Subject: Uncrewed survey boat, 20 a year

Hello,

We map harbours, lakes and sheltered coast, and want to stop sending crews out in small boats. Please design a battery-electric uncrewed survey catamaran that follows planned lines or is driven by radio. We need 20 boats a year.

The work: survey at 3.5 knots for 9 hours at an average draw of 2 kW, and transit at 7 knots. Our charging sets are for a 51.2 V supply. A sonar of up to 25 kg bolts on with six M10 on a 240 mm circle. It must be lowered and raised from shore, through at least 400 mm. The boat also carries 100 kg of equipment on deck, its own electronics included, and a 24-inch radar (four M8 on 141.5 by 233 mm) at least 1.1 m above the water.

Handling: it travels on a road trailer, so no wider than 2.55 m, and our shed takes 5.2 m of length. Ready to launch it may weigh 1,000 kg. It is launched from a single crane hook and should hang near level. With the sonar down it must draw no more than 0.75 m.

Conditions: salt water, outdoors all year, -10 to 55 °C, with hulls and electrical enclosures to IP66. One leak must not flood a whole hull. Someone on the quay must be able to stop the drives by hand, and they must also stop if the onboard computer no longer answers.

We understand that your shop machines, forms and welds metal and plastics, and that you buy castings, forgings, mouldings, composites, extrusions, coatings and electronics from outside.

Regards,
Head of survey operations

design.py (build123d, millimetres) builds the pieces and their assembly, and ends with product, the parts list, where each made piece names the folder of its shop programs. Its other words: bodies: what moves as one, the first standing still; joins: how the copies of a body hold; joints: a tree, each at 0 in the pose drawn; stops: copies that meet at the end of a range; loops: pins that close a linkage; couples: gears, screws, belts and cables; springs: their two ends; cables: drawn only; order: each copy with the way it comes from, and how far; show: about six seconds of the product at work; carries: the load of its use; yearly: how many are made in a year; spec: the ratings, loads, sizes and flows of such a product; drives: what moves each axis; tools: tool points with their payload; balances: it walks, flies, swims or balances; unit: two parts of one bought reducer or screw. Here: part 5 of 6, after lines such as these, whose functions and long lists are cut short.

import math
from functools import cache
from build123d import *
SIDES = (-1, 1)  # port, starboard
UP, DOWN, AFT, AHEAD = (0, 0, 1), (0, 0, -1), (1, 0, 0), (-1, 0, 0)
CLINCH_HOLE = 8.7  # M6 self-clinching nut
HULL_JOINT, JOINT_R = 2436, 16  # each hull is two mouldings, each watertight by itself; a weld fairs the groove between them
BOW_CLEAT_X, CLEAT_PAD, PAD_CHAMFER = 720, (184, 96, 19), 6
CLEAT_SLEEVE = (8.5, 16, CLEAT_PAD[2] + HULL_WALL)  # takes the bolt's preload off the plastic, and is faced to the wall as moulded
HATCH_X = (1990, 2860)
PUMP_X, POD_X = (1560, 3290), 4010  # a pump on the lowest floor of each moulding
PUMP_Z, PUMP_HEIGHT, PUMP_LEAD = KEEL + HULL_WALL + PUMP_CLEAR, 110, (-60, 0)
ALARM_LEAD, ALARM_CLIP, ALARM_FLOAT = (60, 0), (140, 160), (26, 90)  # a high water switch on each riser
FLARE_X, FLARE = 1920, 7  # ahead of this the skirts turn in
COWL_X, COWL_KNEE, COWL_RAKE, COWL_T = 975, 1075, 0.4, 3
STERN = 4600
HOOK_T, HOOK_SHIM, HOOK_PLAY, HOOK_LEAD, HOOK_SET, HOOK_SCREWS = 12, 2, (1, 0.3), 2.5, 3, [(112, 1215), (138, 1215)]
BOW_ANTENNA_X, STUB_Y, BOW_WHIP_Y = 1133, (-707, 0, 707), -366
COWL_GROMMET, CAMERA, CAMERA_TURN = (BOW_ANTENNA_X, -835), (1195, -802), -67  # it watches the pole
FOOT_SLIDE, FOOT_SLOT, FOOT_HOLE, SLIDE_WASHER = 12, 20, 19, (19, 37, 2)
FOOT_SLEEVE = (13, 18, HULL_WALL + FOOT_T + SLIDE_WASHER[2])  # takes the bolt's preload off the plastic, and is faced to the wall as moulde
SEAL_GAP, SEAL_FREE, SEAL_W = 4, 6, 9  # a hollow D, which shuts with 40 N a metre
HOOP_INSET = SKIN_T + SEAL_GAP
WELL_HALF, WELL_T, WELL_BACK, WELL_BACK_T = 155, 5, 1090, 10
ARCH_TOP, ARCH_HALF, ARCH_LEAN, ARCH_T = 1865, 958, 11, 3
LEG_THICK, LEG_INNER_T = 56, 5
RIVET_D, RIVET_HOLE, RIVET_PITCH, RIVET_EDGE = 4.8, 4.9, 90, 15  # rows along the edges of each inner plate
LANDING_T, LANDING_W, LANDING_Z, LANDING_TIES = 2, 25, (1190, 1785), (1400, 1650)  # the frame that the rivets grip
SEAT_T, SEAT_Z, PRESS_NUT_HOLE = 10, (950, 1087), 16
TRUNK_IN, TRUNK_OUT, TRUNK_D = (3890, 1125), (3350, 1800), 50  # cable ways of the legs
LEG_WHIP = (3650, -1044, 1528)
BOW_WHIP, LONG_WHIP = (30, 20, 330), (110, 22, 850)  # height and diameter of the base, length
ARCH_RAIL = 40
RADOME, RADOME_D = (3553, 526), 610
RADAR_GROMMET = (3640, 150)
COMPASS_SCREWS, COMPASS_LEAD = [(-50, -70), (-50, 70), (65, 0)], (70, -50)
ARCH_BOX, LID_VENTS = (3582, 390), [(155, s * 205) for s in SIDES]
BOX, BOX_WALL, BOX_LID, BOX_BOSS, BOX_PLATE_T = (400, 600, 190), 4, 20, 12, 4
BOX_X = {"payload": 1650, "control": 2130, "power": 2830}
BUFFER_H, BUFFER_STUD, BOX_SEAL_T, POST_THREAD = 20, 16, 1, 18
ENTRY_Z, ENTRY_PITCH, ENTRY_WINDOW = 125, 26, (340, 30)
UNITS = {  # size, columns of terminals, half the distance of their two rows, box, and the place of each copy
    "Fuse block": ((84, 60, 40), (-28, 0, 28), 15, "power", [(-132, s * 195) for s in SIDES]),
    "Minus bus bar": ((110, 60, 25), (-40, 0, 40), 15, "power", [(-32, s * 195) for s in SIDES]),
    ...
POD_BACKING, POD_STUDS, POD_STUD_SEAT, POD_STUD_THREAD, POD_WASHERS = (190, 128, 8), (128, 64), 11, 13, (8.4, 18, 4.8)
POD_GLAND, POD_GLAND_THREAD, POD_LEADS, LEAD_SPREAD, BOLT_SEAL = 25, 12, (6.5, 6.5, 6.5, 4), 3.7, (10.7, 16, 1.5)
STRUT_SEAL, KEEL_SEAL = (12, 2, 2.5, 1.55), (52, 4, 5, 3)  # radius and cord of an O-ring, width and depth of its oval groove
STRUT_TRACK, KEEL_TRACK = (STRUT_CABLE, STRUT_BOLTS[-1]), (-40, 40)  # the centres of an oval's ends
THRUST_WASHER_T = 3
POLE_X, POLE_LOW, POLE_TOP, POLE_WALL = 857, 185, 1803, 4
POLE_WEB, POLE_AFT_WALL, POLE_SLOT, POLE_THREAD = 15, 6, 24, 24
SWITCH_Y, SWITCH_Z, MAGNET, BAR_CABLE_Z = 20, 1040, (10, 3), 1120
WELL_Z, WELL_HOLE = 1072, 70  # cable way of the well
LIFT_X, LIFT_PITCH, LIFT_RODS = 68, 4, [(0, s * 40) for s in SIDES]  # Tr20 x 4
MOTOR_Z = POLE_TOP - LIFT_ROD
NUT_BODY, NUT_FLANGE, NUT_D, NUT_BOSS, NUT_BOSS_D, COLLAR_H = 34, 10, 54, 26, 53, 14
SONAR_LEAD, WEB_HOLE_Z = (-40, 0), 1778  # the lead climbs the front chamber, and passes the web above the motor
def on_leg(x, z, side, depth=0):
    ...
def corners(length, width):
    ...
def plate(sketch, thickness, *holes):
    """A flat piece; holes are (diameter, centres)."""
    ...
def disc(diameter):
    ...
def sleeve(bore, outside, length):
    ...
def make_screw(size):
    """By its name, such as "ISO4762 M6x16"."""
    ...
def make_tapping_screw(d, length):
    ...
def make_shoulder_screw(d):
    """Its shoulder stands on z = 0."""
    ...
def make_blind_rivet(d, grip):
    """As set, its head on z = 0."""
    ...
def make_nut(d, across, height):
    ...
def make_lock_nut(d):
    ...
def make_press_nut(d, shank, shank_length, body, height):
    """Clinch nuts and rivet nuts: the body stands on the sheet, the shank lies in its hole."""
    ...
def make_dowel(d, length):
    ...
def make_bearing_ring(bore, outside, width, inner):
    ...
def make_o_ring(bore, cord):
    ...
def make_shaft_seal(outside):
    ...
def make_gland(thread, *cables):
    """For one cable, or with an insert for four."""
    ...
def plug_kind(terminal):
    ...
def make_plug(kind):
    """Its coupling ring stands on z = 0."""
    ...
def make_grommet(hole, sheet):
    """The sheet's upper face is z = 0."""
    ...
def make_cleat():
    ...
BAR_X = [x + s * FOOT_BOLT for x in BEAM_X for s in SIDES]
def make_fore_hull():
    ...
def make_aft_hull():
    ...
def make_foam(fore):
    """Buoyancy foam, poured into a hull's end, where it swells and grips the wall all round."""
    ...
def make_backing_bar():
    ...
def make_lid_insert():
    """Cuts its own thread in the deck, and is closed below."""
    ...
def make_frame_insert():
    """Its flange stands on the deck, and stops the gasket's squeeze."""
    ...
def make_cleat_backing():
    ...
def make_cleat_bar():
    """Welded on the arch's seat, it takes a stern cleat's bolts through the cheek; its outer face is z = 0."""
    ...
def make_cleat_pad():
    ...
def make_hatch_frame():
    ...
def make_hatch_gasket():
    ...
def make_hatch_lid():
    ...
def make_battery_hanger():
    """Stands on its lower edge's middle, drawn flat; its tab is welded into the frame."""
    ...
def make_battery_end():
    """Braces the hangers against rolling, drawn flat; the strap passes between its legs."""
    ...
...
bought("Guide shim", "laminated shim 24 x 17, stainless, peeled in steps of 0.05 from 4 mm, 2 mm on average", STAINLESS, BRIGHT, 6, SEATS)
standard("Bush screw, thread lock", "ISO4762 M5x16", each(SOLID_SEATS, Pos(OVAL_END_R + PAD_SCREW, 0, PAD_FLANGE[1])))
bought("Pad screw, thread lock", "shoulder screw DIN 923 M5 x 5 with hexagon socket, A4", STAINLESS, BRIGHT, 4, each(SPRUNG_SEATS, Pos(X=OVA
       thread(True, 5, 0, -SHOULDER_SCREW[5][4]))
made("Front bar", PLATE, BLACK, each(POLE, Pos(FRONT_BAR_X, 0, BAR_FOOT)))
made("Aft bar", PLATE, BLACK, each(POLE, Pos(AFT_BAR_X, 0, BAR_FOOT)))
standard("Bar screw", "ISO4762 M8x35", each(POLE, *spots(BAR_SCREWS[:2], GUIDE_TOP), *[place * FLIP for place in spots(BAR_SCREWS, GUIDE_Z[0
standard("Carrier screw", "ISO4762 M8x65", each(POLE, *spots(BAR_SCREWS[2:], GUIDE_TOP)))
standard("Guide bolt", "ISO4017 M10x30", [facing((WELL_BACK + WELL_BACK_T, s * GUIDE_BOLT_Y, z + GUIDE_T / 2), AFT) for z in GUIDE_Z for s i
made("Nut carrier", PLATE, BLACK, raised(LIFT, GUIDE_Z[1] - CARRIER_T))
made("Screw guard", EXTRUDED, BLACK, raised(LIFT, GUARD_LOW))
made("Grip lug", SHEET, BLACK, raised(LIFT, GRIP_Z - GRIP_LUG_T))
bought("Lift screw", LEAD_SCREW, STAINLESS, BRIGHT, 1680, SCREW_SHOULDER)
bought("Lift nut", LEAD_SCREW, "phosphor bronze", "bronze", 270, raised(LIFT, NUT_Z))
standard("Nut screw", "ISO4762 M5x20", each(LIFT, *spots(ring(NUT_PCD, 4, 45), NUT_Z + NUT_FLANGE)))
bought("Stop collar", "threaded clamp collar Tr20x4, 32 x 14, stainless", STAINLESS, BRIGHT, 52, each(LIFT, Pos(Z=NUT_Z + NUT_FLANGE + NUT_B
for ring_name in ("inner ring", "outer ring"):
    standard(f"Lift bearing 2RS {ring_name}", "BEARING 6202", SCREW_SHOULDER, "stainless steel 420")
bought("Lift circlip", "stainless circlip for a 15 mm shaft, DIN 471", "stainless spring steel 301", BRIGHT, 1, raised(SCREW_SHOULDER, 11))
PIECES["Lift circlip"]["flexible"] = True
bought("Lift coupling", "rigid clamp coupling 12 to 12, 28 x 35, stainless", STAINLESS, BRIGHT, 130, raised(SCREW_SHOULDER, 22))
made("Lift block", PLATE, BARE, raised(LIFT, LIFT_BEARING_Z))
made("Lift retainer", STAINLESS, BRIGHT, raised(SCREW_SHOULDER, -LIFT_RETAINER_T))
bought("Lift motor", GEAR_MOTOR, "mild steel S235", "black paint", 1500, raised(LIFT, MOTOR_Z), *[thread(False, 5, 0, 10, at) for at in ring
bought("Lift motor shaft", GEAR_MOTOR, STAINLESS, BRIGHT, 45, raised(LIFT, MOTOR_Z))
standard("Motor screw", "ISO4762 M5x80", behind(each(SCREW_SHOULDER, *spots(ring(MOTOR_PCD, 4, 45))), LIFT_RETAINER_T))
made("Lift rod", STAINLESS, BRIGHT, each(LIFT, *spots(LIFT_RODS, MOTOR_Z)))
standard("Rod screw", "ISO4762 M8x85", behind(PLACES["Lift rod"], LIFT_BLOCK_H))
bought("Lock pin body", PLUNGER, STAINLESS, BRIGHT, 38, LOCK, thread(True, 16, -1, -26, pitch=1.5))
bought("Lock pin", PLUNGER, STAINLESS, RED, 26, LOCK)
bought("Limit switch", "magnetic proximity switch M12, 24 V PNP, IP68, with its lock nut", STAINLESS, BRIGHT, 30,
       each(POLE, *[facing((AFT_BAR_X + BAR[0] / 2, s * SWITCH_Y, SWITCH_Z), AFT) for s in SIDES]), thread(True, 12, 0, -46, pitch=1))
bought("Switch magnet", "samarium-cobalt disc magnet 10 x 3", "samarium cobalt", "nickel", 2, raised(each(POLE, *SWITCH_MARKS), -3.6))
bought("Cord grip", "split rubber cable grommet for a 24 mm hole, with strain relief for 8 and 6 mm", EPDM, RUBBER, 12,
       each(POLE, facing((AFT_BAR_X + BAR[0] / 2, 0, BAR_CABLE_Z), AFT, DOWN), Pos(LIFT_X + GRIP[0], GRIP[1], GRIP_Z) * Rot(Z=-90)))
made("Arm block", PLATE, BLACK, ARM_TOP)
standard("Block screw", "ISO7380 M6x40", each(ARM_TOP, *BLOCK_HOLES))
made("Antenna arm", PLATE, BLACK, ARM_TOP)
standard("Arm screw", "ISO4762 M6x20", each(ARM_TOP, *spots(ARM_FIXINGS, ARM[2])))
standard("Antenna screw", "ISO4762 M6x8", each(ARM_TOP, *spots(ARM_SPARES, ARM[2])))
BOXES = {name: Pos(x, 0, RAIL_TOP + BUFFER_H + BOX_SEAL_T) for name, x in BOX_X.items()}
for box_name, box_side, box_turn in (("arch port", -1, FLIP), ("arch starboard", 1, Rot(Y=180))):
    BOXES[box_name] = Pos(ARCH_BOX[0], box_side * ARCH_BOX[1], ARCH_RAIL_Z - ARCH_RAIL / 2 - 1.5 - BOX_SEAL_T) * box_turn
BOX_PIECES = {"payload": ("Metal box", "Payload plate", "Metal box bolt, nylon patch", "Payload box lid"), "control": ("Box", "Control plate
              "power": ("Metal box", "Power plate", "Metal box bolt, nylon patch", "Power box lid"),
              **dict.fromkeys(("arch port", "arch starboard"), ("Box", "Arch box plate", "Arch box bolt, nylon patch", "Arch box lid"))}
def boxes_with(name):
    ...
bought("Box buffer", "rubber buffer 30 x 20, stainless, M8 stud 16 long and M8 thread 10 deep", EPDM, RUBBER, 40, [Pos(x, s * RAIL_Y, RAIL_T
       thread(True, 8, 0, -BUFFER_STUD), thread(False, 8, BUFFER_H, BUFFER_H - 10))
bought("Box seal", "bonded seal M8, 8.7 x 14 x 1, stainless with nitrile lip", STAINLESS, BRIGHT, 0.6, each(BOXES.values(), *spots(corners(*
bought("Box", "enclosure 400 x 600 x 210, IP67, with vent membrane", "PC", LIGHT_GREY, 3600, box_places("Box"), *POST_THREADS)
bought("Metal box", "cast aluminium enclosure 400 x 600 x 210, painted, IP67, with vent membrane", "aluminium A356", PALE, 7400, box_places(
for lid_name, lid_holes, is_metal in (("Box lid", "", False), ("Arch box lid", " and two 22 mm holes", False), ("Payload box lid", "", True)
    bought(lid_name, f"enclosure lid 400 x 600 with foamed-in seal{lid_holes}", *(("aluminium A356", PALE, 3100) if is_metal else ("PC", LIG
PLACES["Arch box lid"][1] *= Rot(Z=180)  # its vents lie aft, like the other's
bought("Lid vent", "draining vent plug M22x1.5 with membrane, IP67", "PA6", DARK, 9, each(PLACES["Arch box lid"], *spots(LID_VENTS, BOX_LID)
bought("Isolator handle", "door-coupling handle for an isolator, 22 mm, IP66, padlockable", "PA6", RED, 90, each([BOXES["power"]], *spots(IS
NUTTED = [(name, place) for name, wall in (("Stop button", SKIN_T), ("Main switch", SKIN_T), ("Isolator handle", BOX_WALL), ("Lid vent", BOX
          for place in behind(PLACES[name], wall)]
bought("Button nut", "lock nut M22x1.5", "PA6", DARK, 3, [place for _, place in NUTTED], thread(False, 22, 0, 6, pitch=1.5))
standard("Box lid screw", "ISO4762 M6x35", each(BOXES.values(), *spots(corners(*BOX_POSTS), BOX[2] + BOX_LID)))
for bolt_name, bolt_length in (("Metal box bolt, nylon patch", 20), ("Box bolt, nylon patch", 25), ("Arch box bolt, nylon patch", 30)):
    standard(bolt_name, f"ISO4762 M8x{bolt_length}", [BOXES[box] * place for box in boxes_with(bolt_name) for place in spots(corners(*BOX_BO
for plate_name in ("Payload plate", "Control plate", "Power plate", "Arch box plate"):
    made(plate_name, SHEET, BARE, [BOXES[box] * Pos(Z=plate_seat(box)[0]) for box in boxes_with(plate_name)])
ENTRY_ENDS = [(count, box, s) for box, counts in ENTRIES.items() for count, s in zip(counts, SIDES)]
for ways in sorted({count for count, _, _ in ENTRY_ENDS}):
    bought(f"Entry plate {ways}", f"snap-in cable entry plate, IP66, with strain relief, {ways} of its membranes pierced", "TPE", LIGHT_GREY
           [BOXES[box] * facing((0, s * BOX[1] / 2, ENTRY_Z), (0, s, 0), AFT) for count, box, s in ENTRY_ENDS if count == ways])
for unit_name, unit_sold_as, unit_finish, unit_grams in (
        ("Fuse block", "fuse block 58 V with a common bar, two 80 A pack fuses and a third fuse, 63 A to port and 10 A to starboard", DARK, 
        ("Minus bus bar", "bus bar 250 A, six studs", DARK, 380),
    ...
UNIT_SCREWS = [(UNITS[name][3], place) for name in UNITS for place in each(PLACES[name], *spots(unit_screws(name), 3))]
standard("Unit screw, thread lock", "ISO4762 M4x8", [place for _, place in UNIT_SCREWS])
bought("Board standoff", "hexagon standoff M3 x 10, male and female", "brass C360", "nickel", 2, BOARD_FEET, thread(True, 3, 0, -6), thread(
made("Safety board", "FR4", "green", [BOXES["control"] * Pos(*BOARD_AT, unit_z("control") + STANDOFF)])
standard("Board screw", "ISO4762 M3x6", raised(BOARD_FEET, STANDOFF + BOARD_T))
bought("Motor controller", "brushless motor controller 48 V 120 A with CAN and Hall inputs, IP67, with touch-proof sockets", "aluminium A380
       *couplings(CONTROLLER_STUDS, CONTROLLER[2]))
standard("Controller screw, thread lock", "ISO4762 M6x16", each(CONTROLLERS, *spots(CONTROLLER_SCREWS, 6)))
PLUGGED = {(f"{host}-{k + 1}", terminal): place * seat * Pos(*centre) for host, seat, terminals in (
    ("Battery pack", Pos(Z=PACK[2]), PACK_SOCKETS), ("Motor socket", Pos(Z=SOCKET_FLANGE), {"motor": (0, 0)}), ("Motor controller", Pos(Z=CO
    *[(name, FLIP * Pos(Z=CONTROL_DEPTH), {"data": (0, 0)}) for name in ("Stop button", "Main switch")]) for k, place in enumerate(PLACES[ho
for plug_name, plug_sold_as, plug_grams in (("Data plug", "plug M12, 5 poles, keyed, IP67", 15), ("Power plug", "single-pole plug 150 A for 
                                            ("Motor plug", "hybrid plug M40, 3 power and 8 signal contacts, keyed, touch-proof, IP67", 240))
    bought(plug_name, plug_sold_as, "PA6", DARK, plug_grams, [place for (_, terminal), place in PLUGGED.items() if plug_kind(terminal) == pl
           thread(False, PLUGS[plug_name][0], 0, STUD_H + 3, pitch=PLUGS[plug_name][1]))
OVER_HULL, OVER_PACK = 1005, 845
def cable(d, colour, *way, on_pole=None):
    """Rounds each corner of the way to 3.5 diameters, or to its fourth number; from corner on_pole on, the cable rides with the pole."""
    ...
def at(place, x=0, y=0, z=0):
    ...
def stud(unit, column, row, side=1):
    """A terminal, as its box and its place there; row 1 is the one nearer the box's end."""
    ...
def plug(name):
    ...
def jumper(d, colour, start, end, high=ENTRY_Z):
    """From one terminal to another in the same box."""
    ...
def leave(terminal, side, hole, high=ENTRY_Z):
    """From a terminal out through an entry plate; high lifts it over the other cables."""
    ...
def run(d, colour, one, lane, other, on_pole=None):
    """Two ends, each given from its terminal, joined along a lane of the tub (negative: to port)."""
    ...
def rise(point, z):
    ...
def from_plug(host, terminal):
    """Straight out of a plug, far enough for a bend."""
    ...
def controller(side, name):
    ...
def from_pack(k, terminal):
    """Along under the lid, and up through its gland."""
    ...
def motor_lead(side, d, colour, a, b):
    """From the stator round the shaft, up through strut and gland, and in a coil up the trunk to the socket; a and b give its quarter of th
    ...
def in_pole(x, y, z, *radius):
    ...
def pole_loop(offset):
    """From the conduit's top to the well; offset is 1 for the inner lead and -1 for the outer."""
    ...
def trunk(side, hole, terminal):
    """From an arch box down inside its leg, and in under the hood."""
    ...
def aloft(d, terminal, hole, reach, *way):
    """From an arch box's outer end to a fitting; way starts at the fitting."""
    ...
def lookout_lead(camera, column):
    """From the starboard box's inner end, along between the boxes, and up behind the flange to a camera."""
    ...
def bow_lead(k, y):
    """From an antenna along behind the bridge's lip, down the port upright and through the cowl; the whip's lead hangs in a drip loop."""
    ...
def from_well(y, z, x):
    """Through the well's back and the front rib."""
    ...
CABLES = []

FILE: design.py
for s in SIDES:
    for k in range(2):
        CABLES += [run(10, colour, from_pack(k + s + 1, terminal), s * (1 + 2 * pole + k), leave(stud(unit, k, 1, s), s, 2 * pole + k))
                   for pole, (colour, terminal, unit) in enumerate((("red", "plus", "Fuse block"), ("black", "minus", "Minus bus bar")))]
        CABLES += [run(6, "blue", from_pack(k + s + 1, "data"), s * (1, 14)[k], leave(stud("Vehicle computer", k, s), s, 1 + k + (s < 0), ENTRY_Z + 24 * k * (s < 0))),
                   run(6, "black", rise(at(PUMPS[k + s + 1], *PUMP_LEAD, 70), OVER_HULL), s * 10, leave(stud("Pump fuse block", 1 + k, s), s, 10 + k, ENTRY_Z + 24)),
                   run(6, "grey", rise(at(PUMPS[k + s + 1], *ALARM_LEAD, ALARM_CLIP[1]), OVER_HULL), s * 15, leave(stud("Vehicle computer", 6 + k, s), s, 7 + k))]
    CABLES += [jumper(10, "red", stud("Fuse block", 0, -1, s), stud("Feeder fuse", 0, 1, s)),
               jumper(10, "red", stud("Feeder fuse", 0, -1, s), stud("Isolator switch", 0, 1, s)),
               jumper(10, "red", stud("Isolator switch", 2, 1, s), stud("Contactor", 0, -1, s)),
               run(10, "black", controller(s, "minus"), s * 5, leave(stud("Minus bus bar", 2, 1, s), s, 4)),
               run(10, "red", controller(s, "plus"), s * 6, leave(stud("Contactor", 0, 1, s), s, 5)),
               run(17, "orange", from_plug(f"Motor socket-{1 + (s > 0)}", "motor"), s * 4, controller(s, "motor")),
               *[motor_lead(s, d, colour, a, b) for d, colour, (a, b) in zip(POD_LEADS, ("red", "yellow", "blue", "grey"), corners(2, 2))]]
    converter = "Converter 12 V" if s > 0 else "Converter 24 V"
    CABLES += [jumper(5, "red", stud("Contactor", 1, -1, s), stud(converter, 0, 1), ENTRY_Z - 15),
               jumper(5, "black", stud("Minus bus bar", 2, -1, s), stud(converter, 0, -1), ENTRY_Z - 25)]
INLET_BACK = [[at(INLET[0], u, 0, z) for z in (-45, -95)] for u in (-14, 0, 14)]
BUTTON_BACK = [[point + Vector(0, v, 0) for point in from_plug(f"Stop button-{k}", "data")] for k, v in ((1, -2.5), (1, 2.5), (2, 0))]
SWITCH_BACKS = [at(switch, z=18) for switch in PLACES["Limit switch"]]
UNDER_PLATFORM = ARCH_RAIL_Z - ARCH_RAIL / 2 - 12
CABLES += [
    jumper(10, "red", stud("Fuse block", 1, -1, -1), stud("Fuse block", 1, -1, 1), ENTRY_Z + 20),
    jumper(10, "black", stud("Minus bus bar", 0, -1, -1), stud("Minus bus bar", 0, -1, 1), ENTRY_Z + 20),
    jumper(5, "grey", stud("Contactor", 2, -1, -1), stud("Contactor", 2, -1, 1), ENTRY_Z + 20),
    run(8, "red", INLET_BACK[0], -7, leave(stud("Charge contactor", 0, 1), -1, 7, ENTRY_Z + 48)),
    run(8, "black", INLET_BACK[1], -8, leave(stud("Charge contactor", 1, 1), -1, 8, ENTRY_Z + 34)),
    run(5, "grey", INLET_BACK[2], -13, leave(stud("Charge contactor", 2, 1), -1, 9, ENTRY_Z + 24)),
    jumper(8, "red", stud("Charge contactor", 0, -1), stud("Fuse block", 2, 1, -1), ENTRY_Z - 15),
    jumper(8, "black", stud("Charge contactor", 1, -1), stud("Minus bus bar", 1, -1, -1), ENTRY_Z - 15),
    run(5, "grey", leave(plug("coils"), -1, 1), -9, leave(stud("Charge contactor", 3, 1), -1, 6)),
    jumper(5, "grey", stud("Charge contactor", 3, -1), stud("Contactor", 2, 1, -1), ENTRY_Z - 15),
    jumper(4, "red", stud("Fuse block", 2, 1, 1), stud("Pump converter", 0, -1), ENTRY_Z - 25),
    jumper(4, "black", stud("Minus bus bar", 1, -1, 1), stud("Pump converter", 0, 1), ENTRY_Z - 35),
    jumper(6, "red", stud("Pump converter", 1, -1), stud("Pump fuse block", 0, -1), ENTRY_Z - 40),
    jumper(7, "red", stud("Converter 12 V", 1, 1), stud("Computer fuse block", 0, -1), ENTRY_Z - 35),
    run(5, "grey", leave(stud("Isolator switch", 1, 1), 1, 9, ENTRY_Z + 48), 7, from_plug("Main switch-1", "data")),
    run(8, "black", leave(plug("supply"), 1, 0), 7, leave(stud("Converter 24 V", 1, -1), 1, 7)),
    run(7, "black", leave(stud("Vehicle computer", 2, 1), 1, 3), 8, leave(stud("Computer fuse block", 2, 1), 1, 8)),
    run(7, "black", leave(stud("Survey computer", 2, 1), 1, 2), 9, leave(stud("Computer fuse block", 1, 1), 1, 6)),
    run(6, "blue", leave(stud("Vehicle computer", 3, 1), 1, 4), 11, controller(1, "bus in")),
    cable(6, "blue", *controller(1, "bus out"), *controller(-1, "bus in")[::-1]),
    run(6, "blue", leave(stud("Vehicle computer", 4, 1), 1, 5), 12, leave(stud("Survey computer", 1, 1), 1, 1)),
    jumper(6, "blue", stud("Survey computer", 1, -1), stud("Radio router", 2, -1)),
    jumper(5, "red", stud("Survey computer", 2, -1), stud("Radio router", 3, -1)),
    jumper(5, "blue", plug("computer"), stud("Vehicle computer", 2, -1)),
    jumper(5, "red", plug("lift supply"), stud("Lift driver", 0, -1), ENTRY_Z - 15),
    jumper(5, "blue", stud("Vehicle computer", 5, -1), stud("Lift driver", 1, -1), ENTRY_Z + 10),
    run(5, "yellow", leave(plug("stop loop"), -1, 0), -11, BUTTON_BACK[0]),
    cable(5, "yellow", *BUTTON_BACK[1][:1], BUTTON_BACK[1][1] + Vector(-13, 0, -15), BUTTON_BACK[2][1] + Vector(-13, 0, -15), BUTTON_BACK[2][0]),
    run(7, "black", leave(plug("arch"), -1, 4), -12, trunk(-1, 0, stud("Navigation hub", 0, 1))),
    run(7, "black", leave(stud("Vehicle computer", 5, 1), 1, 6), 13, trunk(1, 3, stud("Radar interface", 3, 1))),
    cable(6, "blue", *leave(stud("Navigation hub", 3, -1), -1, 0), *leave(stud("Radar interface", 1, -1), -1, 1)[::-1]),
    *[lookout_lead(camera, column) for camera, column in zip(LOOKOUTS, (2, 3, 0))],
    aloft(7, stud("Radar interface", 1, 1), 1, 50, at(RADAR[0], RADAR_GROMMET[0] - RADOME[0], -200, 16), at(RADAR[0], RADAR_GROMMET[0] - RADOME[0], -260, 16),
          (*RADAR_GROMMET, ARCH_TOP + 65), (*RADAR_GROMMET, ARCH_RAIL_Z - 12)),
    aloft(5, stud("Navigation hub", 1, 1), 1, 70, *rise(at(ARCH_STEMS[0], z=-18), UNDER_PLATFORM)),
    aloft(4, stud("Navigation hub", 3, 1), 3, 65, *rise(at(ARCH_STEMS[3], z=-18), ARCH_RAIL_Z - 12)),
    aloft(5, stud("Navigation hub", 4, 1), 4, 40, *rise(at(COMPASS_FOOT[0], *COMPASS_LEAD), ARCH_RAIL_Z)),
    aloft(5, stud("Navigation hub", 6, 1), 6, 40, *rise(at(ARCH_STEMS[1], z=-18), UNDER_PLATFORM)),
    aloft(5, stud("Radar interface", 0, 1), 0, 40, *rise(at(ARCH_STEMS[2], z=-18), UNDER_PLATFORM)),
    aloft(4, stud("Navigation hub", 2, 1), 2, 110, at(LIGHTS[0]), at(LIGHTS[0], z=-LEG_THICK - 25)),
    aloft(4, stud("Radar interface", 2, 1), 2, 110, at(LIGHTS[1]), at(LIGHTS[1], z=-LEG_THICK - 25)),
    aloft(4, stud("Navigation hub", 5, 1), 5, 215, *rise(at(WHIP_FOOT[0], z=-18), LEG_WHIP[2] - 48),
          *[on_leg(x, z, -1, depth).position for x, z, depth in ((3720, 1458, -12), (3720, 1458, LEG_THICK + 8), (3650, 1640, LEG_THICK + 8))]),
    run(4, "black", leave(stud("Radio router", 4, 1), -1, 4), -5, [*rise(at(BOW_STEMS[4], z=-18), 1180), (1395, CAMERA[1], 1180)]),
    *[run(4, "black", leave(stud("Radio router", k, 1), -1, k), -1 - k, bow_lead(k, y)) for k, y in enumerate((*STUB_Y, BOW_WHIP_Y))],
    *[run(4, "grey", leave(plug(name), -1, 5 + k), -6 - k, [back, back + Vector(15, 0, 0), *from_well(back.Y * 0.6, WELL_Z - 20, 1405 + 10 * k)])
      for k, (name, back) in enumerate(zip(("upper switch", "lower switch"), SWITCH_BACKS))],
    # Both pole leads are drawn with the pole down; their loop rises by half the stroke
    run(8, "green", leave(stud("Survey computer", 0, 1), 1, 0), 1,
        [in_pole(*SONAR_LEAD, POLE_LOW + 8), in_pole(*SONAR_LEAD, WEB_HOLE_Z), in_pole(60, 0, WEB_HOLE_Z, 26), *pole_loop(-1), *from_well(0, WELL_Z + 15, 1375)], on_pole=6),
    run(6, "black", leave(stud("Lift driver", 0, 1), -1, 9), -8,
        [in_pole(LIFT_X - 14, 0, MOTOR_Z + 165), in_pole(LIFT_X - 14, 0, WEB_HOLE_Z - 24), *pole_loop(1), *from_well(0, WELL_Z + 2, 1390)], on_pole=5)]


def copies(name, shape=None):
    """Every copy of a piece in its place; a screw is drawn from its size."""
    shape = shape or make_screw(PIECES[name]["bought"])
    return [place * shape for place in PLACES[name]]


if __name__ == "__main__":
    assembly = Compound(children=[
        *copies("Fore hull", make_fore_hull()),  # Fore hull
        *copies("Aft hull", make_aft_hull()),  # Aft hull
        *copies("Bow foam", make_foam(True)),  # Bow foam
        *copies("Stern foam", make_foam(False)),  # Stern foam
        *copies("Backing bar", make_backing_bar()),  # Backing bar
        *copies("Keeper screw"),  # Keeper screw
        *copies("Foot sleeve", sleeve(*FOOT_SLEEVE)),  # Foot sleeve
        *copies("Slide washer", sleeve(*SLIDE_WASHER)),  # Slide washer
        *copies("Foot washer", sleeve(13, 37, 3)),  # Foot washer
        *copies("Foot bolt"),  # Foot bolt
        *copies("Bow cleat", make_cleat()),  # Bow cleat
        *copies("Stern cleat", make_cleat()),  # Stern cleat
        *copies("Cleat pad", make_cleat_pad()),  # Cleat pad
        *copies("Cleat backing", make_cleat_backing()),  # Cleat backing
        *copies("Cleat sleeve", sleeve(*CLEAT_SLEEVE)),  # Cleat sleeve
        *copies("Cleat bar", make_cleat_bar()),  # Cleat bar
        *copies("Bow cleat bolt"),  # Bow cleat bolt
        *copies("Stern cleat bolt"),  # Stern cleat bolt
        *copies("Hatch gasket", make_hatch_gasket()),  # Hatch gasket
        *copies("Lid gasket", make_hatch_gasket()),  # Lid gasket
        *copies("Hatch frame", make_hatch_frame()),  # Hatch frame
        *copies("Battery hanger", make_battery_hanger()),  # Battery hanger
        *copies("Battery end", make_battery_end()),  # Battery end
        *copies("Battery tray", make_battery_tray()),  # Battery tray
        *copies("Battery pad", make_battery_pad()),  # Battery pad
        *copies("Battery pack", make_battery()),  # Battery pack
        *copies("Battery strap", make_battery_strap()),  # Battery strap
        *copies("Frame insert", make_frame_insert()),  # Frame insert
        *copies("Frame screw", make_shoulder_screw(6)),  # Frame screw
        *copies("Hatch lid", make_hatch_lid()),  # Hatch lid
        *copies("Lid screw"),  # Lid screw
        *copies("Battery gland", make_gland(20, 10)),  # Battery gland
        *copies("Lid insert", make_lid_insert()),  # Lid insert
        *copies("Round gasket", make_round_gasket()),  # Round gasket
        *copies("Pump lid", make_pump_lid()),  # Pump lid
        *copies("Pod lid", make_pod_lid()),  # Pod lid
        *copies("Round lid screw"),  # Round lid screw
        *copies("Pump riser", make_pump_riser()),  # Pump riser
        *copies("Bilge pump", make_bilge_pump()),  # Bilge pump
        *copies("Pump gland", make_gland(16, 6)),  # Pump gland
        *copies("High water switch", make_high_water_switch()),  # High water switch
        *copies("Motor socket", make_motor_socket()),  # Motor socket
        *copies("Pod shell", make_pod_shell()),  # Pod shell
        *copies("Pod tail", make_pod_tail()),  # Pod tail
        *copies("Skeg", make_skeg()),  # Skeg
        *copies("Skeg pin", make_dowel(6, 45)),  # Skeg pin
        *copies("Pod O-ring", make_o_ring(107, 3)),  # Pod O-ring
        *copies("Shell screw"),  # Shell screw
        *copies("Pod stator", make_stator()),  # Pod stator
        *copies("Pod rotor", make_rotor()),  # Pod rotor
        *copies("Propeller shaft", make_propeller_shaft()),  # Propeller shaft
        *copies("Rotor key", make_key()),  # Rotor key
        *copies("Rotor spacer", make_rotor_spacer()),  # Rotor spacer
        *copies("Rotor washer", sleeve(8.4, 32, 3)),  # Rotor washer
        *copies("Rotor screw, thread lock"),  # Rotor screw, thread lock
        *copies("Thrust bearing 2RS inner ring", make_bearing_ring(25, 52, 15, True)),  # Thrust bearing 2RS inner ring
        *copies("Tail bearing 2RS inner ring", make_bearing_ring(20, 42, 12, True)),  # Tail bearing 2RS inner ring
        *copies("Thrust bearing 2RS outer ring", make_bearing_ring(25, 52, 15, False)),  # Thrust bearing 2RS outer ring
        *copies("Tail bearing 2RS outer ring", make_bearing_ring(20, 42, 12, False)),  # Tail bearing 2RS outer ring
        *copies("Bearing retainer", make_bearing_retainer()),  # Bearing retainer
        *copies("Retainer screw"),  # Retainer screw
        *copies("Inner seal", make_shaft_seal(INNER_SEAL_D)),  # Inner seal
        *copies("Shaft seal", make_shaft_seal(OUTER_SEAL_D)),  # Shaft seal
        *copies("Anode", make_anode()),  # Anode
        *copies("Anode screw"),  # Anode screw
        *copies("Thrust washer", sleeve(16.2, 27, THRUST_WASHER_T)),  # Thrust washer
        *copies("Drive pin", make_dowel(5, 36)),  # Drive pin
        *copies("Port propeller", make_propeller(True)),  # Port propeller
        *copies("Starboard propeller", make_propeller(False)),  # Starboard propeller
        *copies("Propeller washer", sleeve(13, 24, 2.5)),  # Propeller washer
        *copies("Propeller nut", make_lock_nut(12)),  # Propeller nut
        *copies("Pod strut", make_pod_strut()),  # Pod strut
        *copies("Strut O-ring", make_oval_seal(STRUT_TRACK, STRUT_SEAL)),  # Strut O-ring
        *copies("Pod flange", make_pod_flange()),  # Pod flange
        *copies("Keel O-ring", make_oval_seal(KEEL_TRACK, KEEL_SEAL)),  # Keel O-ring
        *copies("Pod backing", make_pod_backing()),  # Pod backing
        *copies("Pod trunk", make_pod_trunk()),  # Pod trunk
        *copies("Trunk collar", make_trunk_collar()),  # Trunk collar
        *copies("Pod gland", make_gland(POD_GLAND, *POD_LEADS)),  # Pod gland
        *copies("Pod bolt seal", sleeve(*BOLT_SEAL)),  # Pod bolt seal
        *copies("Pod bolt, thread lock"),  # Pod bolt, thread lock
        *copies("Pod stud, thread lock", make_pod_stud()),  # Pod stud, thread lock
        *copies("Pod washer", sleeve(*POD_WASHERS)),  # Pod washer
        *copies("Pod nut", make_lock_nut(8)),  # Pod nut
        *copies("Fore tub", make_fore_tub()),  # Fore tub
        *copies("Aft tub", make_aft_tub()),  # Aft tub
        *copies("Bow ramp", make_bow_ramp()),  # Bow ramp
        *copies("Equipment rail", make_equipment_rail()),  # Equipment rail
        *copies("Floor web", make_floor_web()),  # Floor web
        *copies("Cable bridge", make_cable_bridge()),  # Cable bridge
        *copies("Cross beam", make_cross_beam()),  # Cross beam
        *copies("Beam foot", make_beam_foot()),  # Beam foot
        *copies("Fixed foot", make_fixed_foot()),  # Fixed foot
        *copies("Front rib", make_front_rib()),  # Front rib
        *copies("Mid rib", make_mid_rib()),  # Mid rib
        *copies("Rib", make_rib()),  # Rib
        *copies("Spine", make_spine()),  # Spine
        *copies("Spine tail", make_spine_tail()),  # Spine tail
        *copies("Stay yoke", make_stay_yoke()),  # Stay yoke
        *copies("Spine cap", make_spine_cap()),  # Spine cap
        *copies("Front hoop port", make_front_hoop_port()),  # Front hoop port
        *copies("Front hoop starboard", make_front_hoop_starboard()),  # Front hoop starboard
        *copies("Mid hoop", make_mid_hoop()),  # Mid hoop
        *copies("Aft hoop", make_aft_hoop()),  # Aft hoop
        *copies("Arch seat", make_arch_seat()),  # Arch seat
        *copies("Seat rib", make_seat_rib()),  # Seat rib
        *copies("Well side", make_well_side()),  # Well side
        *copies("Well back", make_well_back()),  # Well back
        *copies("Bow bulkhead", make_bow_bulkhead()),  # Bow bulkhead
        *copies("Lifting cheek", make_lifting_cheek()),  # Lifting cheek
        *copies("Lifting web", make_lifting_web()),  # Lifting web
        *copies("Lifting saddle", make_lifting_saddle()),  # Lifting saddle
        *copies("Cover screw, thread lock"),  # Cover screw, thread lock
        *copies("Clinch nut", make_press_nut(6, CLINCH_HOLE, 0.9, 11, 4)),  # Clinch nut
        *copies("Cover spacer", sleeve(6.6, 18, SEAL_GAP)),  # Cover spacer
        *copies("Cowl spacer", sleeve(6.6, 18, HOOP_INSET - COWL_T)),  # Cowl spacer
        *copies("Cowl", make_cowl()),  # Cowl
        *copies("Bow frame", make_bow_frame()),  # Bow frame
        *copies("Front panel port", make_front_panel_port()),  # Front panel port
        *copies("Front panel starboard", make_front_panel_starboard()),  # Front panel starboard
        *copies("Mid strip port", make_mid_strip_port()),  # Mid strip port
        *copies("Mid strip starboard", make_mid_strip_starboard()),  # Mid strip starboard
        *copies("Strip skirt", make_strip_skirt()),  # Strip skirt
        *copies("Stern hood", make_stern_hood()),  # Stern hood
        *copies("Hood corner", make_hood_corner()),  # Hood corner
        *copies("Stern cheek", make_stern_cheek()),  # Stern cheek
        *copies("Charge inlet", make_charge_inlet()),  # Charge inlet
        *copies("Inlet nut", make_nut(50, 60, 6)),  # Inlet nut
        *copies("Stop button", make_stop_button()),  # Stop button
        *copies("Main switch", make_main_switch()),  # Main switch
        *copies("Button nut", make_nut(22, 27, 6)),  # Button nut
        *copies("Cowl fender", make_cowl_fender()),  # Cowl fender
        *copies("Flare fender", make_flare_fender()),  # Flare fender
        *copies("Fore fender", make_fore_fender()),  # Fore fender
        *copies("Strip fender", make_strip_fender()),  # Strip fender
        *copies("Aft fender", make_aft_fender()),  # Aft fender
        *copies("Quarter fender", make_quarter_fender()),  # Quarter fender
        *copies("Stern fender", make_stern_fender()),  # Stern fender
        *copies("Fore cover port", make_fore_cover_port()),  # Fore cover port
        *copies("Fore cover starboard", make_fore_cover_starboard()),  # Fore cover starboard
        *copies("Fore skirt port", make_fore_skirt_port()),  # Fore skirt port
        *copies("Fore skirt starboard", make_fore_skirt_starboard()),  # Fore skirt starboard
        *copies("Aft cover", make_aft_cover()),  # Aft cover
        *copies("Aft skirt", make_aft_skirt()),  # Aft skirt
        *copies("Stay rib", make_stay_rib()),  # Stay rib
        *copies("Fore cover rib", make_fore_cover_rib()),  # Fore cover rib
        *copies("Torsion tube", make_torsion_tube()),  # Torsion tube
        *copies("Cover rib", make_cover_rib()),  # Cover rib
        *copies("Cover toe", make_cover_toe()),  # Cover toe
        *copies("Hook rib", make_hook_rib()),  # Hook rib
        *copies("Cover hook", make_cover_hook()),  # Cover hook
        *copies("Hook shim", sleeve(5.3, 15, HOOK_SHIM)),  # Hook shim
        *copies("Hook washer", sleeve(5.3, 10, 1)),  # Hook washer
        *copies("Hook screw, nylon patch"),  # Hook screw, nylon patch
        *copies("Front seam seal", make_seam_seal(FORE_COVER[0])),  # Front seam seal
        *copies("Seam seal", make_seam_seal(FLARE_X)),  # Seam seal
        *copies("Spine seal", make_spine_seal()),  # Spine seal
        *copies("Hinge fixed leaf", make_hinge_leaf(True)),  # Hinge fixed leaf
        *copies("Hinge moving leaf", make_hinge_leaf(False)),  # Hinge moving leaf
        *copies("Hinge screw, thread lock"),  # Hinge screw, thread lock
        *copies("Leaf screw"),  # Leaf screw
        *copies("Leaf nut", make_lock_nut(5)),  # Leaf nut
        *copies("Latch body", make_latch_body()),  # Latch body
        *copies("Latch handle", make_latch_handle()),  # Latch handle
        *copies("Latch screw"),  # Latch screw
        *copies("Cover handle", make_cover_handle()),  # Cover handle
        *copies("Handle nut", make_lock_nut(4)),  # Handle nut
        *copies("Stay boss", make_stay_boss()),  # Stay boss
        *copies("Stay pin", make_stay_pin()),  # Stay pin
        *copies("Stay clip", make_e_clip()),  # Stay clip
        *copies("Gas spring rod", make_gas_spring(True)),  # Gas spring rod
        *copies("Gas spring tube", make_gas_spring(False)),  # Gas spring tube
        *copies("Leg outer plate", make_leg_outer_plate()),  # Leg outer plate
        *copies("Leg inner plate", make_leg_inner_plate()),  # Leg inner plate
        *copies("Leg landing", make_leg_landing()),  # Leg landing
        *copies("Leg rivet", make_blind_rivet(RIVET_D, LEG_INNER_T + LANDING_T)),  # Leg rivet
        *copies("Leg nose rim", make_leg_nose_rim()),  # Leg nose rim
        *copies("Leg tail rim", make_leg_tail_rim()),  # Leg tail rim
        *copies("Lower window liner", make_lower_window_liner()),  # Lower window liner
        *copies("Upper window liner", make_upper_window_liner()),  # Upper window liner
        *copies("Lower window head", make_lower_window_head()),  # Lower window head
        *copies("Upper window head", make_upper_window_head()),  # Upper window head
        *copies("Arch platform", make_arch_platform()),  # Arch platform
        *copies("Arch rail", make_arch_rail()),  # Arch rail

        *copies("Whip bracket", make_whip_bracket()),  # Whip bracket
        *copies("Arch washer", sleeve(13, 24, 2.5)),  # Arch washer
        *copies("Arch bolt"),  # Arch bolt
        *copies("Seat nut", make_press_nut(12, PRESS_NUT_HOLE + 0.09, 3, 24, 10)),  # Seat nut
        *copies("Rivet nut", make_press_nut(8, 11.09, 14, 16, 1.5)),  # Rivet nut
        *copies("Radome base", make_radome_base()),  # Radome base
        *copies("Radome cover", make_radome_cover()),  # Radome cover
        *copies("Radar scanner", make_radar_scanner()),  # Radar scanner
        *copies("Radome washer", sleeve(8.4, 16, 1.6)),  # Radome washer
        *copies("Radome bolt"),  # Radome bolt
        *copies("Compass base", make_compass_base()),  # Compass base
        *copies("Compass cover", make_compass_cover()),  # Compass cover
        *copies("Compass screw"),  # Compass screw
        *copies("Weather mount", make_weather_mount()),  # Weather mount
        *copies("Weather station", make_weather_station()),  # Weather station
        *copies("Arch antenna", make_arch_antenna()),  # Arch antenna
        *copies("Antenna cap", make_antenna_cap()),  # Antenna cap
        *copies("Puck antenna", make_puck_antenna()),  # Puck antenna
        *copies("Stub antenna", make_stub_antenna()),  # Stub antenna
        *copies("Bow whip antenna", make_whip(16, *BOW_WHIP)),  # Bow whip antenna
        *copies("Camera", make_camera()),  # Camera
        *copies("Lookout camera", make_lookout_camera()),  # Lookout camera
        *copies("Leg whip antenna", make_whip(10, *LONG_WHIP)),  # Leg whip antenna
        *copies("Stem nut", make_nut(16, 22, 5)),  # Stem nut
        *copies("Whip nut", make_lock_nut(10)),  # Whip nut
        *copies("Port light", make_side_light()),  # Port light
        *copies("Starboard light", make_side_light()),  # Starboard light
        *copies("Light screw", make_tapping_screw(4.2, 13)),  # Light screw
        *copies("Grommet", make_grommet(30, ARCH_T)),  # Grommet
        *copies("Light grommet", make_grommet(16, LEG_INNER_T)),  # Light grommet
        *copies("Leg grommet", make_grommet(TRUNK_D, LEG_INNER_T)),  # Leg grommet
        *copies("Well grommet", make_grommet(WELL_HOLE, WELL_BACK_T)),  # Well grommet
        *copies("Pole", make_pole()),  # Pole
        *copies("Conduit", make_conduit()),  # Conduit
        *copies("Web grommet", make_grommet(16, POLE_AFT_WALL)),  # Web grommet
        *copies("Pole cap", make_pole_cap()),  # Pole cap
        *copies("Cap screw"),  # Cap screw
        *copies("Pole foot", make_pole_foot()),  # Pole foot
        *copies("Pole foot screw"),  # Pole foot screw
        *copies("Sonar head", make_sonar_head()),  # Sonar head
        *copies("Sonar insulator", make_sonar_insulator()),  # Sonar insulator
        *copies("Sonar dowel", make_dowel(8, 26)),  # Sonar dowel
        *copies("Sonar bush", make_sonar_bush()),  # Sonar bush
        *copies("Sonar washer", sleeve(10.5, 20, 2)),  # Sonar washer
        *copies("Sonar bolt"),  # Sonar bolt
        *copies("Foot anode", make_foot_anode()),  # Foot anode
        *copies("Foot anode screw"),  # Foot anode screw
        *copies("Guide plate", make_guide_plate()),  # Guide plate
        *copies("Guide pad", make_guide_pad()),  # Guide pad
        *copies("Sprung pad", make_sprung_pad()),  # Sprung pad
        *copies("Pad spring", make_pad_spring()),  # Pad spring
        *copies("Guide shim", make_guide_shim()),  # Guide shim
        *copies("Bush screw, thread lock"),  # Bush screw, thread lock
        *copies("Pad screw, thread lock", make_shoulder_screw(5)),  # Pad screw, thread lock
        *copies("Front bar", make_front_bar()),  # Front bar
        *copies("Aft bar", make_aft_bar()),  # Aft bar
        *copies("Bar screw"),  # Bar screw
        *copies("Carrier screw"),  # Carrier screw
        *copies("Guide bolt"),  # Guide bolt
        *copies("Nut carrier", make_nut_carrier()),  # Nut carrier
        *copies("Screw guard", make_screw_guard()),  # Screw guard
        *copies("Grip lug", make_grip_lug()),  # Grip lug
        *copies("Lift screw", make_lift_screw()),  # Lift screw
        *copies("Lift nut", make_lift_nut()),  # Lift nut
        *copies("Nut screw"),  # Nut screw
        *copies("Stop collar", make_clamp_ring(20, 32, COLLAR_H)),  # Stop collar
        *copies("Lift bearing 2RS inner ring", make_bearing_ring(15, 35, 11, True)),  # Lift bearing 2RS inner ring
        *copies("Lift bearing 2RS outer ring", make_bearing_ring(15, 35, 11, False)),  # Lift bearing 2RS outer ring
        *copies("Lift circlip", make_circlip()),  # Lift circlip
        *copies("Lift coupling", make_clamp_ring(12, 28, 35)),  # Lift coupling
        *copies("Lift block", make_lift_block()),  # Lift block
        *copies("Lift retainer", make_lift_retainer()),  # Lift retainer
        *copies("Lift motor", make_lift_motor()),  # Lift motor
        *copies("Lift motor shaft", make_lift_motor_shaft()),  # Lift motor shaft
        *copies("Motor screw"),  # Motor screw
        *copies("Lift rod", make_lift_rod()),  # Lift rod
        *copies("Rod screw"),  # Rod screw
        *copies("Lock pin body", make_lock_pin_body()),  # Lock pin body
        *copies("Lock pin", make_lock_pin()),  # Lock pin
        *copies("Limit switch", make_limit_switch()),  # Limit switch
        *copies("Switch magnet", plate(disc(MAGNET[0]), MAGNET[1])),  # Switch magnet
        *copies("Cord grip", make_cord_grip()),  # Cord grip
        *copies("Arm block", make_arm_block()),  # Arm block
        *copies("Block screw"),  # Block screw
        *copies("Antenna arm", make_antenna_arm()),  # Antenna arm
        *copies("Arm screw"),  # Arm screw
        *copies("Antenna screw"),  # Antenna screw
        *copies("Box buffer", make_buffer()),  # Box buffer
        *copies("Box seal", sleeve(8.7, 14, BOX_SEAL_T)),  # Box seal
        *copies("Box", make_box()),  # Box
        *copies("Metal box", make_box(BOX_WALL)),  # Metal box
        *copies("Box lid", make_box_lid()),  # Box lid
        *copies("Arch box lid", make_box_lid(LID_VENTS)),  # Arch box lid
        *copies("Lid vent", make_lid_vent()),  # Lid vent
        *copies("Payload box lid", make_box_lid()),  # Payload box lid
        *copies("Power box lid", make_box_lid(ISOLATOR)),  # Power box lid
        *copies("Isolator handle", make_isolator_handle()),  # Isolator handle
        *copies("Box lid screw"),  # Box lid screw
        *copies("Metal box bolt, nylon patch"),  # Metal box bolt, nylon patch
        *copies("Box bolt, nylon patch"),  # Box bolt, nylon patch
        *copies("Arch box bolt, nylon patch"),  # Arch box bolt, nylon patch
        *copies("Payload plate", make_payload_plate()),  # Payload plate
        *copies("Control plate", make_control_plate()),  # Control plate
        *copies("Power plate", make_power_plate()),  # Power plate
        *copies("Arch box plate", make_arch_box_plate()),  # Arch box plate
        *copies("Entry plate 1", make_entry_plate(1)),  # Entry plate 1
        *copies("Entry plate 3", make_entry_plate(3)),  # Entry plate 3
        *copies("Entry plate 4", make_entry_plate(4)),  # Entry plate 4
        *copies("Entry plate 5", make_entry_plate(5)),  # Entry plate 5
        *copies("Entry plate 7", make_entry_plate(7)),  # Entry plate 7
        *copies("Entry plate 9", make_entry_plate(9)),  # Entry plate 9
        *copies("Entry plate 10", make_entry_plate(10)),  # Entry plate 10
        *copies("Entry plate 12", make_entry_plate(12)),  # Entry plate 12
        *copies("Fuse block", make_unit("Fuse block")),  # Fuse block
        *copies("Minus bus bar", make_unit("Minus bus bar")),  # Minus bus bar
        *copies("Contactor", make_unit("Contactor")),  # Contactor
        *copies("Isolator switch", make_unit("Isolator switch")),  # Isolator switch
        *copies("Feeder fuse", make_unit("Feeder fuse")),  # Feeder fuse
        *copies("Charge contactor", make_unit("Charge contactor")),  # Charge contactor
        *copies("Pump converter", make_unit("Pump converter")),  # Pump converter
        *copies("Pump fuse block", make_unit("Pump fuse block")),  # Pump fuse block
        *copies("Computer fuse block", make_unit("Computer fuse block")),  # Computer fuse block
        *copies("Converter 24 V", make_unit("Converter 24 V")),  # Converter 24 V
        *copies("Converter 12 V", make_unit("Converter 12 V")),  # Converter 12 V
        *copies("Vehicle computer", make_unit("Vehicle computer")),  # Vehicle computer
        *copies("Lift driver", make_unit("Lift driver")),  # Lift driver
        *copies("Radio router", make_unit("Radio router")),  # Radio router
        *copies("Survey computer", make_unit("Survey computer")),  # Survey computer
        *copies("Navigation hub", make_unit("Navigation hub")),  # Navigation hub
        *copies("Radar interface", make_unit("Radar interface")),  # Radar interface
        *copies("Unit screw, thread lock"),  # Unit screw, thread lock
        *copies("Board standoff", make_standoff()),  # Board standoff
        *copies("Safety board", make_safety_board()),  # Safety board
        *copies("Board screw"),  # Board screw
        *copies("Motor controller", make_motor_controller()),  # Motor controller
        *copies("Controller screw, thread lock"),  # Controller screw, thread lock
        *copies("Data plug", make_plug("Data plug")),  # Data plug
        *copies("Power plug", make_plug("Power plug")),  # Power plug
        *copies("Motor plug", make_plug("Motor plug")),  # Motor plug
    ])

# ---------------------------------------------------------------- joins, joints and the order of assembly

def every(*names):
    return [f"{name}-{k + 1}" for name in names for k in range(len(PLACES[name]))]


def share(k, parts, *names):
    """The k-th of so many equal shares of each piece's copies."""
    return [copy for name in names for n, copy in enumerate(every(name)) if n * parts // len(PLACES[name]) == k]


def place_of(copy):
    name, number = copy.rsplit("-", 1)
    return PLACES[name][int(number) - 1]


def way_of(place):
    return [round(v, 4) for v in place.z_axis.direction]


def put(copies, way, travel):
    return {"put": copies, "from": list(way), "travel": travel}


def by(copies, *path):
    return {"put": copies, "path": [[round(v, 3) for v in move] for move in path]}


def fit(copies, travel, sign=1):
    """Steps that bring each copy in along its own z."""
    ways = {copy: tuple(sign * v for v in way_of(place_of(copy))) for copy in copies}
    return [put([copy for copy in copies if ways[copy] == way], way, travel) for way in dict.fromkeys(ways.values())]


def one_by_one(copies, way, travel):
    return [put([copy], way, travel) for copy in copies]


def built(name, way, travel, first, *steps):
    """A group that is built aside, starting from the copies first, and then put in."""
    return [{"group": name, "steps": [{"put": first}, *steps]}, put([f"@{name}"], way, travel)]


def joined(how, names, hosts):
    """Shares the copies of each piece evenly among the hosts' copies."""
    return [[copy, host, how] for k, host in enumerate(hosts) for copy in share(k, len(hosts), *names)]


def with_nuts(host, way, travel):
    return built(f"{host} with its nuts", way, travel, [host], *fit([nut for nut, clinched in zip(every("Clinch nut"), CLINCHED) if clinched[2] == host], 12))


def cover_screws(*covers):
    return fit([screw for screw, clinched in zip(every("Cover screw, thread lock"), CLINCHED) if clinched[0] in covers], 25)


def plugs_on(*hosts):
    kinds = [(host, plug_kind(terminal)) for host, terminal in PLUGGED]
    return [f"{kind}-{[k for _, k in kinds[:n + 1]].count(kind)}" for n, (host, kind) in enumerate(kinds) if host in hosts]


def nuts_of(*names):
    return [nut for nut, (name, _) in zip(every("Button nut"), NUTTED) if name in names]


SIDE_NAMES = ("port", "starboard")
TURNING = ("Propeller shaft", "Pod rotor", "Rotor key", "Rotor spacer", "Rotor washer", "Rotor screw, thread lock", "Thrust bearing 2RS inner ring",
           "Tail bearing 2RS inner ring", "Thrust washer", "Drive pin", "Propeller washer", "Propeller nut")
LATCH_NAMES = [f"{side} {cover} cover {end} latch" for side in SIDE_NAMES for cover in ("fore", "aft") for end in ("front", "rear")]


def pod_steps(k):
    """Shell and tail are closed on a press that holds both in line against the magnets, while the leads are drawn up through the tail."""
    of = lambda *names: share(k, 2, *names)
    return built(f"{SIDE_NAMES[k]} pod", DOWN, 300, of("Pod tail"), put(of("Skeg"), DOWN, 30), *fit(of("Skeg pin"), 70),
                 *built(f"{SIDE_NAMES[k]} shaft", AHEAD, 320, of("Propeller shaft"), put(of("Thrust bearing 2RS inner ring", "Thrust bearing 2RS outer ring"), AHEAD, 180),
                        put(of("Tail bearing 2RS inner ring", "Tail bearing 2RS outer ring"), AFT, 170)),
                 put(of("Bearing retainer"), AHEAD, 160), *fit(of("Retainer screw"), 160), put(of("Rotor spacer"), AHEAD, 160), put(of("Rotor key"), UP, 15),
                 *one_by_one(of("Pod rotor", "Rotor washer", "Rotor screw, thread lock"), AHEAD, 80), *one_by_one(of("Pod O-ring")[::-1], AHEAD, 110),
                 *built(f"{SIDE_NAMES[k]} shell", AHEAD, 170, of("Pod shell"), put(of("Pod stator"), AFT, 130)), *fit(of("Shell screw"), 20),
                 *one_by_one(of("Inner seal", "Shaft seal", "Anode"), AFT, 140), *fit(of("Anode screw"), 130), put(of("Thrust washer"), AFT, 110), put(of("Drive pin"), UP, 40),
                 *one_by_one([f"{SIDE_NAMES[k].title()} propeller-1"] + of("Propeller washer", "Propeller nut"), AFT, 110),
                 *built(f"{SIDE_NAMES[k]} strut", UP, 20, of("Pod strut"), put(of("Strut O-ring")[:1], DOWN, 10), put(of("Strut O-ring")[1:], UP, 10)),
                 put(of("Pod flange"), UP, 20), put(of("Pod gland"), UP, 20), put(of("Pod bolt seal"), UP, 40), *fit(of("Pod bolt, thread lock"), 200),
                 put(of("Pod stud, thread lock"), UP, 20), put(of("Keel O-ring"), UP, 50))


def well_steps(k):
    of = lambda *names: share(k, 4, *names)
    return [put(of("Frame insert"), UP, 20), put(of("Hatch gasket"), UP, 20),
            *built(f"battery well {k + 1}", UP, 620, of("Battery tray"), *[put([hanger], (0, s, 0), 20) for s, hanger in zip(SIDES, of("Battery hanger"))],
                   put(of("Battery end"), UP, 500), put(of("Hatch frame"), UP, 20), put(of("Battery pad"), UP, 600), put(of("Battery pack"), UP, 600),
                   {"put": of("Battery strap"), "in_place": "wound"}),
            *fit(of("Frame screw"), 35), put(plugs_on(*of("Battery pack")), UP, 200), put(of("Lid gasket"), UP, 20), put(of("Hatch lid"), UP, 20), *fit(of("Lid screw", "Battery gland"), 25)]


def hull_steps(k):
    of = lambda *names: share(k, 2, *names)

    def inside(copy, x):
        """Slid under the deck from the nearest hatch, and drawn up by a cord through its bolt holes."""
        hatch = min((*HATCH_X, *PUMP_X, POD_X), key=lambda h: abs(h - x) + STERN * ((h < HULL_JOINT) != (x < HULL_JOINT)))
        return by([copy], (0, 0, -12), (hatch - x, 0, 0), (0, 0, 80))

    bars = [step for n, (bar, x) in enumerate(zip(of("Backing bar"), BAR_X)) for step in (inside(bar, x), put(of("Keeper screw")[2 * n:2 * n + 2], UP, 25))]
    return built(f"{SIDE_NAMES[k]} hull", DOWN, 700, of("Fore hull"), put(of("Aft hull"), AFT, 50),
                 put(of("Cleat pad"), UP, 20), put(of("Cleat sleeve"), UP, 40), by(of("Cleat backing"), (0, 0, -12), (HATCH_X[0] - BOW_CLEAT_X, 0, 0), (0, 0, 80)),
                 put(of("Bow cleat"), UP, 20), *fit(of("Bow cleat bolt"), 100),
                 {"put": of("Bow foam", "Stern foam"), "in_place": "poured"}, *bars, put(of("Foot sleeve"), UP, 25), put(of("Lid insert"), UP, 20),
                 *pod_steps(k), *built(f"{SIDE_NAMES[k]} trunk", UP, 600, of("Pod backing"), put(of("Pod trunk"), UP, 20)),
                 put(of("Pod washer"), UP, 600), put(of("Pod nut"), UP, 600), put(of("Trunk collar"), UP, 80), put(of("Round gasket"), UP, 20),
                 *built(f"{SIDE_NAMES[k]} pod lid", UP, 40, of("Pod lid"), put(of("Motor socket"), UP, 30)), put(of("Round lid screw")[-6:], UP, 20),
                 *well_steps(2 * k), *well_steps(2 * k + 1))


def pump_steps(k):
    """With the hulls on, since each riser ends under the tub."""
    of = lambda *names: share(k, 4, *names)
    return [*built(f"pump {k + 1}", UP, 1000, of("Pump riser"), put(of("Pump lid"), DOWN, 530), put(of("Pump gland"), UP, 15),
                   put(of("High water switch"), DOWN, 70), put(of("Bilge pump"), DOWN, 40)),
            put(share(k + k // 2, 6, "Round lid screw"), UP, 20)]


def in_box(box, name):
    return share(boxes_with(name).index(box), len(boxes_with(name)), name)


def box_steps(k, box):
    of = lambda *names: share(k, 5, *names)
    up, (case, mounting_plate, bolts, lid) = way_of(BOXES[box]), (in_box(box, name) for name in BOX_PIECES[box])
    entries = [f"Entry plate {ways}-{[e for e in ENTRY_ENDS if e[0] == ways].index((ways, where, s)) + 1}" for ways, where, s in ENTRY_ENDS if where == box]
    board = [put(every(name), up, 20) for name in ("Board standoff", "Safety board", "Board screw") if box == "control"]
    bring = lambda copies, lift: by(copies, Vector(up) * lift, (0, -1500, 0)) if box in BOX_X else put(copies, up, lift + 30)
    fitted = built(f"{box} box", up, 0, case, *fit(entries, 15),
                   *built(f"{box} plate", up, 220, mounting_plate, put(every(*[name for name in UNITS if UNITS[name][3] == box]), up, 20),
                          put([screw for screw, (where, _) in zip(every("Unit screw, thread lock"), UNIT_SCREWS) if where == box], up, 90), *board))
    fittings = (every("Isolator handle") + nuts_of("Isolator handle") if box == "power" else
                share(k - 3, 2, "Lid vent") + nuts_of("Lid vent")[2 * k - 6:2 * k - 4] if box not in BOX_X else [])
    closing = [built(f"{box} box lid", up, 0, lid, *fit(fittings, 20))[0], bring([f"@{box} box lid"], 20)] if fittings else [bring(lid, 20)]
    return [put(of("Box seal"), up, 10), fitted[0], bring(fitted[1]["put"], 180), bring(bolts, 210), *closing, bring(of("Box lid screw"), 40)]


def cover_parts(k, fore):
    """A cover's copies, in the order in which they go together: skin, skirt, tube and ribs, fenders, handle and latches."""
    n, side = 2 * k + (not fore), SIDE_NAMES[k]
    sheets = [f"Fore cover {side}-1", f"Fore skirt {side}-1"] if fore else share(k, 2, "Aft cover", "Aft skirt")
    ribs, fenders = (("Torsion tube", "Stay rib", "Fore cover rib"), ("Flare fender", "Fore fender")) if fore else (("Hook rib", "Cover rib"), ("Aft fender",))
    return sheets, share(k, 2, *ribs), share(k, 2, *fenders), lambda *names: share(n, 4, *names)


def cover_steps(k, fore):
    """The latches go in through their slots, and slide behind the hoops."""
    (skin_copy, skirt_copy), ribs, fenders, of = cover_parts(k, fore)
    out, hung = (0, SIDES[k], 0), lambda *names: share(k, 2, *names)
    hinged = [put(hung("Hinge fixed leaf", "Hinge moving leaf"), UP, 20), *fit(hung("Leaf screw"), 20), *fit(hung("Leaf nut"), 20)]
    hooked = [put(hung("Cover toe"), (0, -SIDES[k], 0), 20), *fit(hung("Hook shim"), 10, -1), put(hung("Cover hook"), DOWN, 80),
              *fit(hung("Hook washer"), 10), *fit(hung("Hook screw, nylon patch"), 25)]
    cover = built(f"{SIDE_NAMES[k]} {'fore' if fore else 'aft'} cover", out, 1200, [skin_copy], put([skirt_copy], out, 20),
                  *[step for web in ribs for step in (with_bosses(web) if web in STAY_PLATES else [put([web], DOWN, 200)])],
                  *one_by_one(fenders, out, 20), *fit(of("Cover handle"), 30), *fit(of("Handle nut"), 20), *(hinged if fore else hooked))
    latches = [by([body, handle], place_of(body).x_axis.direction * -16, Vector(way_of(place_of(body))) * 40) for body, handle in zip(of("Latch body"), of("Latch handle"))]
    return cover + latches + fit(of("Latch screw"), 20)


def leg_steps(k):
    of, out = lambda *names: share(k, 2, *names), way_of(LIGHTS[k])
    return built(f"{SIDE_NAMES[k]} leg", (0, SIDES[k], 0), 200, of("Leg inner plate"), put(of("Leg landing"), out, 20), put(of(*RIMS[:4]), out, 20),
                 put(of(*RIMS[4:]), out, 60), put(of("Leg outer plate"), out, 20), *fit(of("Leg rivet"), 20))


STAY_PLATES = [host for k in range(2) for host in every("Stay yoke") + share(k, 2, "Stay rib")]


def with_bosses(host):
    return built(f"{host} with its bosses", DOWN, 200, [host], *fit([boss for boss, stay_plate in zip(every("Stay boss"), STAY_PLATES) if stay_plate == host], 10))


FRAME_STEPS = [
    {"put": ["Fore tub-1"]}, *with_nuts("Aft tub-1", AFT, 50), put(every("Bow ramp"), AHEAD, 50), put(every("Equipment rail", "Cable bridge"), UP, 300),
    put(every("Floor web"), UP, 300), put(every("Cross beam"), UP, 100), put(every("Beam foot", "Fixed foot"), DOWN, 20), put(every("Front rib", "Mid rib", "Rib"), UP, 100),
    *built("spine", UP, 200, every("Spine"), *with_bosses("Stay yoke-1"), *with_bosses("Stay yoke-2"), put(every("Spine tail"), AFT, 20),
           put(every("Lifting saddle"), DOWN, 60)),
    *[step for k, s in enumerate(SIDES) for step in built(f"{SIDE_NAMES[k]} seat", (0, s, 0), 160, share(k, 2, "Arch seat"), *fit(share(k, 2, "Seat nut"), 20),
                                                          put(share(k, 2, "Seat rib"), (0, -s, 0), 20), put(share(k, 2, "Cleat bar"), (0, s, 0), 20))],
    put(every("Well side"), UP, 500), put(every("Well back"), UP, 420),
    *with_nuts("Bow bulkhead-1", AHEAD, 150), *[step for k, s in enumerate(SIDES) for host in [f"Front hoop {SIDE_NAMES[k]}-1", *share(k, 2, "Mid hoop", "Aft hoop")]
                                                for step in with_nuts(host, (0, s, 0), 1100)],
    put(every("Spine cap"), UP, 20), *built("lifting point", UP, 220, every("Lifting web"), put(["Lifting cheek-1"], AHEAD, 20), put(["Lifting cheek-2"], AFT, 20))]
LIFT_STEPS = built(
    "lift", UP, 1150, every("Lift screw"), put(every("Lift bearing 2RS inner ring", "Lift bearing 2RS outer ring"), UP, 60),
    *one_by_one(every("Lift circlip", "Lift coupling", "Lift block"), UP, 80), put(every("Lift motor", "Lift motor shaft"), UP, 50), put(every("Lift retainer"), DOWN, 900),
    *fit(every("Motor screw"), 100), put(every("Lift rod"), UP, 20), *fit(every("Rod screw"), 100), put(["Stop collar-1"], DOWN, 620),
    *built("lift nut", DOWN, 620, every("Nut carrier"), put(every("Screw guard"), DOWN, 20), put(every("Grip lug"), DOWN, 360), put(["Cord grip-2"], UP, 40),
           put(every("Lift nut"), UP, 50), *fit(every("Nut screw"), 50)), put(["Stop collar-2"], DOWN, 40),
    put(every("Pole cap"), UP, 20), *fit(every("Cap screw")[:2], 35))
POLE_STEPS = built(
    "sonar pole", AHEAD, 1200, every("Pole"), *fit(every("Switch magnet", "Web grommet"), 10), put(every("Conduit"), UP, 1020), *LIFT_STEPS, *fit(every("Cap screw")[2:], 35),
    put(["Guide plate-2"], UP, 900), put(["Guide plate-1"], DOWN, 900), *fit(every("Guide shim"), 25),
    put(every("Pad spring")[:2], DOWN, 25), put(every("Pad spring")[2:], UP, 25), *fit(every("Guide pad", "Sprung pad"), 25), *fit(every("Bush screw, thread lock", "Pad screw, thread lock"), 25),
    put(every("Front bar"), AHEAD, 60), put(every("Aft bar"), AFT, 120), *fit(every("Bar screw", "Carrier screw"), 80), put(every("Lock pin body", "Lock pin"), AHEAD, 40),
    *fit(every("Limit switch") + ["Cord grip-1"], 80), put(every("Pole foot"), DOWN, 20), *fit(every("Pole foot screw"), 40), put(every("Sonar dowel"), DOWN, 30),
    put(every("Sonar insulator"), DOWN, 20), put(every("Sonar head"), DOWN, 50),
    *one_by_one(every("Sonar bush", "Sonar washer", "Foot anode", "Foot anode screw", "Sonar bolt"), UP, 50), put(every("Arm block"), AHEAD, 20), *fit(every("Block screw"), 45),
    put(every("Antenna arm"), UP, 60), *fit(every("Arm screw", "Antenna screw"), 60))
ARCH_STEPS = built(
    "arch", UP, 420, every("Arch platform"), put(every("Arch rail"), DOWN, 120), *leg_steps(0), *leg_steps(1), put(every("Whip bracket"), (0, -1, 0), 30),
    *fit(every("Rivet nut"), 25), put(["Grommet-1"], UP, 15), *built("radar", UP, 20, every("Radome base", "Radar scanner"), put(every("Radome cover"), UP, 150)),
    *fit(every("Radome washer"), 10), *fit(every("Radome bolt"), 30), put(every("Compass base", "Compass cover"), UP, 20), *fit(every("Compass screw"), 20),
    put(every("Weather mount", "Arch antenna", "Antenna cap", "Puck antenna", "Leg whip antenna"), UP, 30), put(every("Weather station"), UP, 30),
    *one_by_one(every("Stem nut")[:4] + every("Whip nut"), DOWN, 20), *fit(every("Port light", "Starboard light"), 20), *fit(every("Light screw"), 40),
    *fit(every("Light grommet", "Leg grommet"), 15), *fit(every("Lookout camera"), 40),
    *[by([nut], Vector(way_of(place_of(nut))) * 32, (-u * 30, 0, 0), (0, 0, -200)) for u, nut in zip((-1, -1, 1), nuts_of("Lookout camera"))],
    *box_steps(3, "arch port"), *box_steps(4, "arch starboard"))
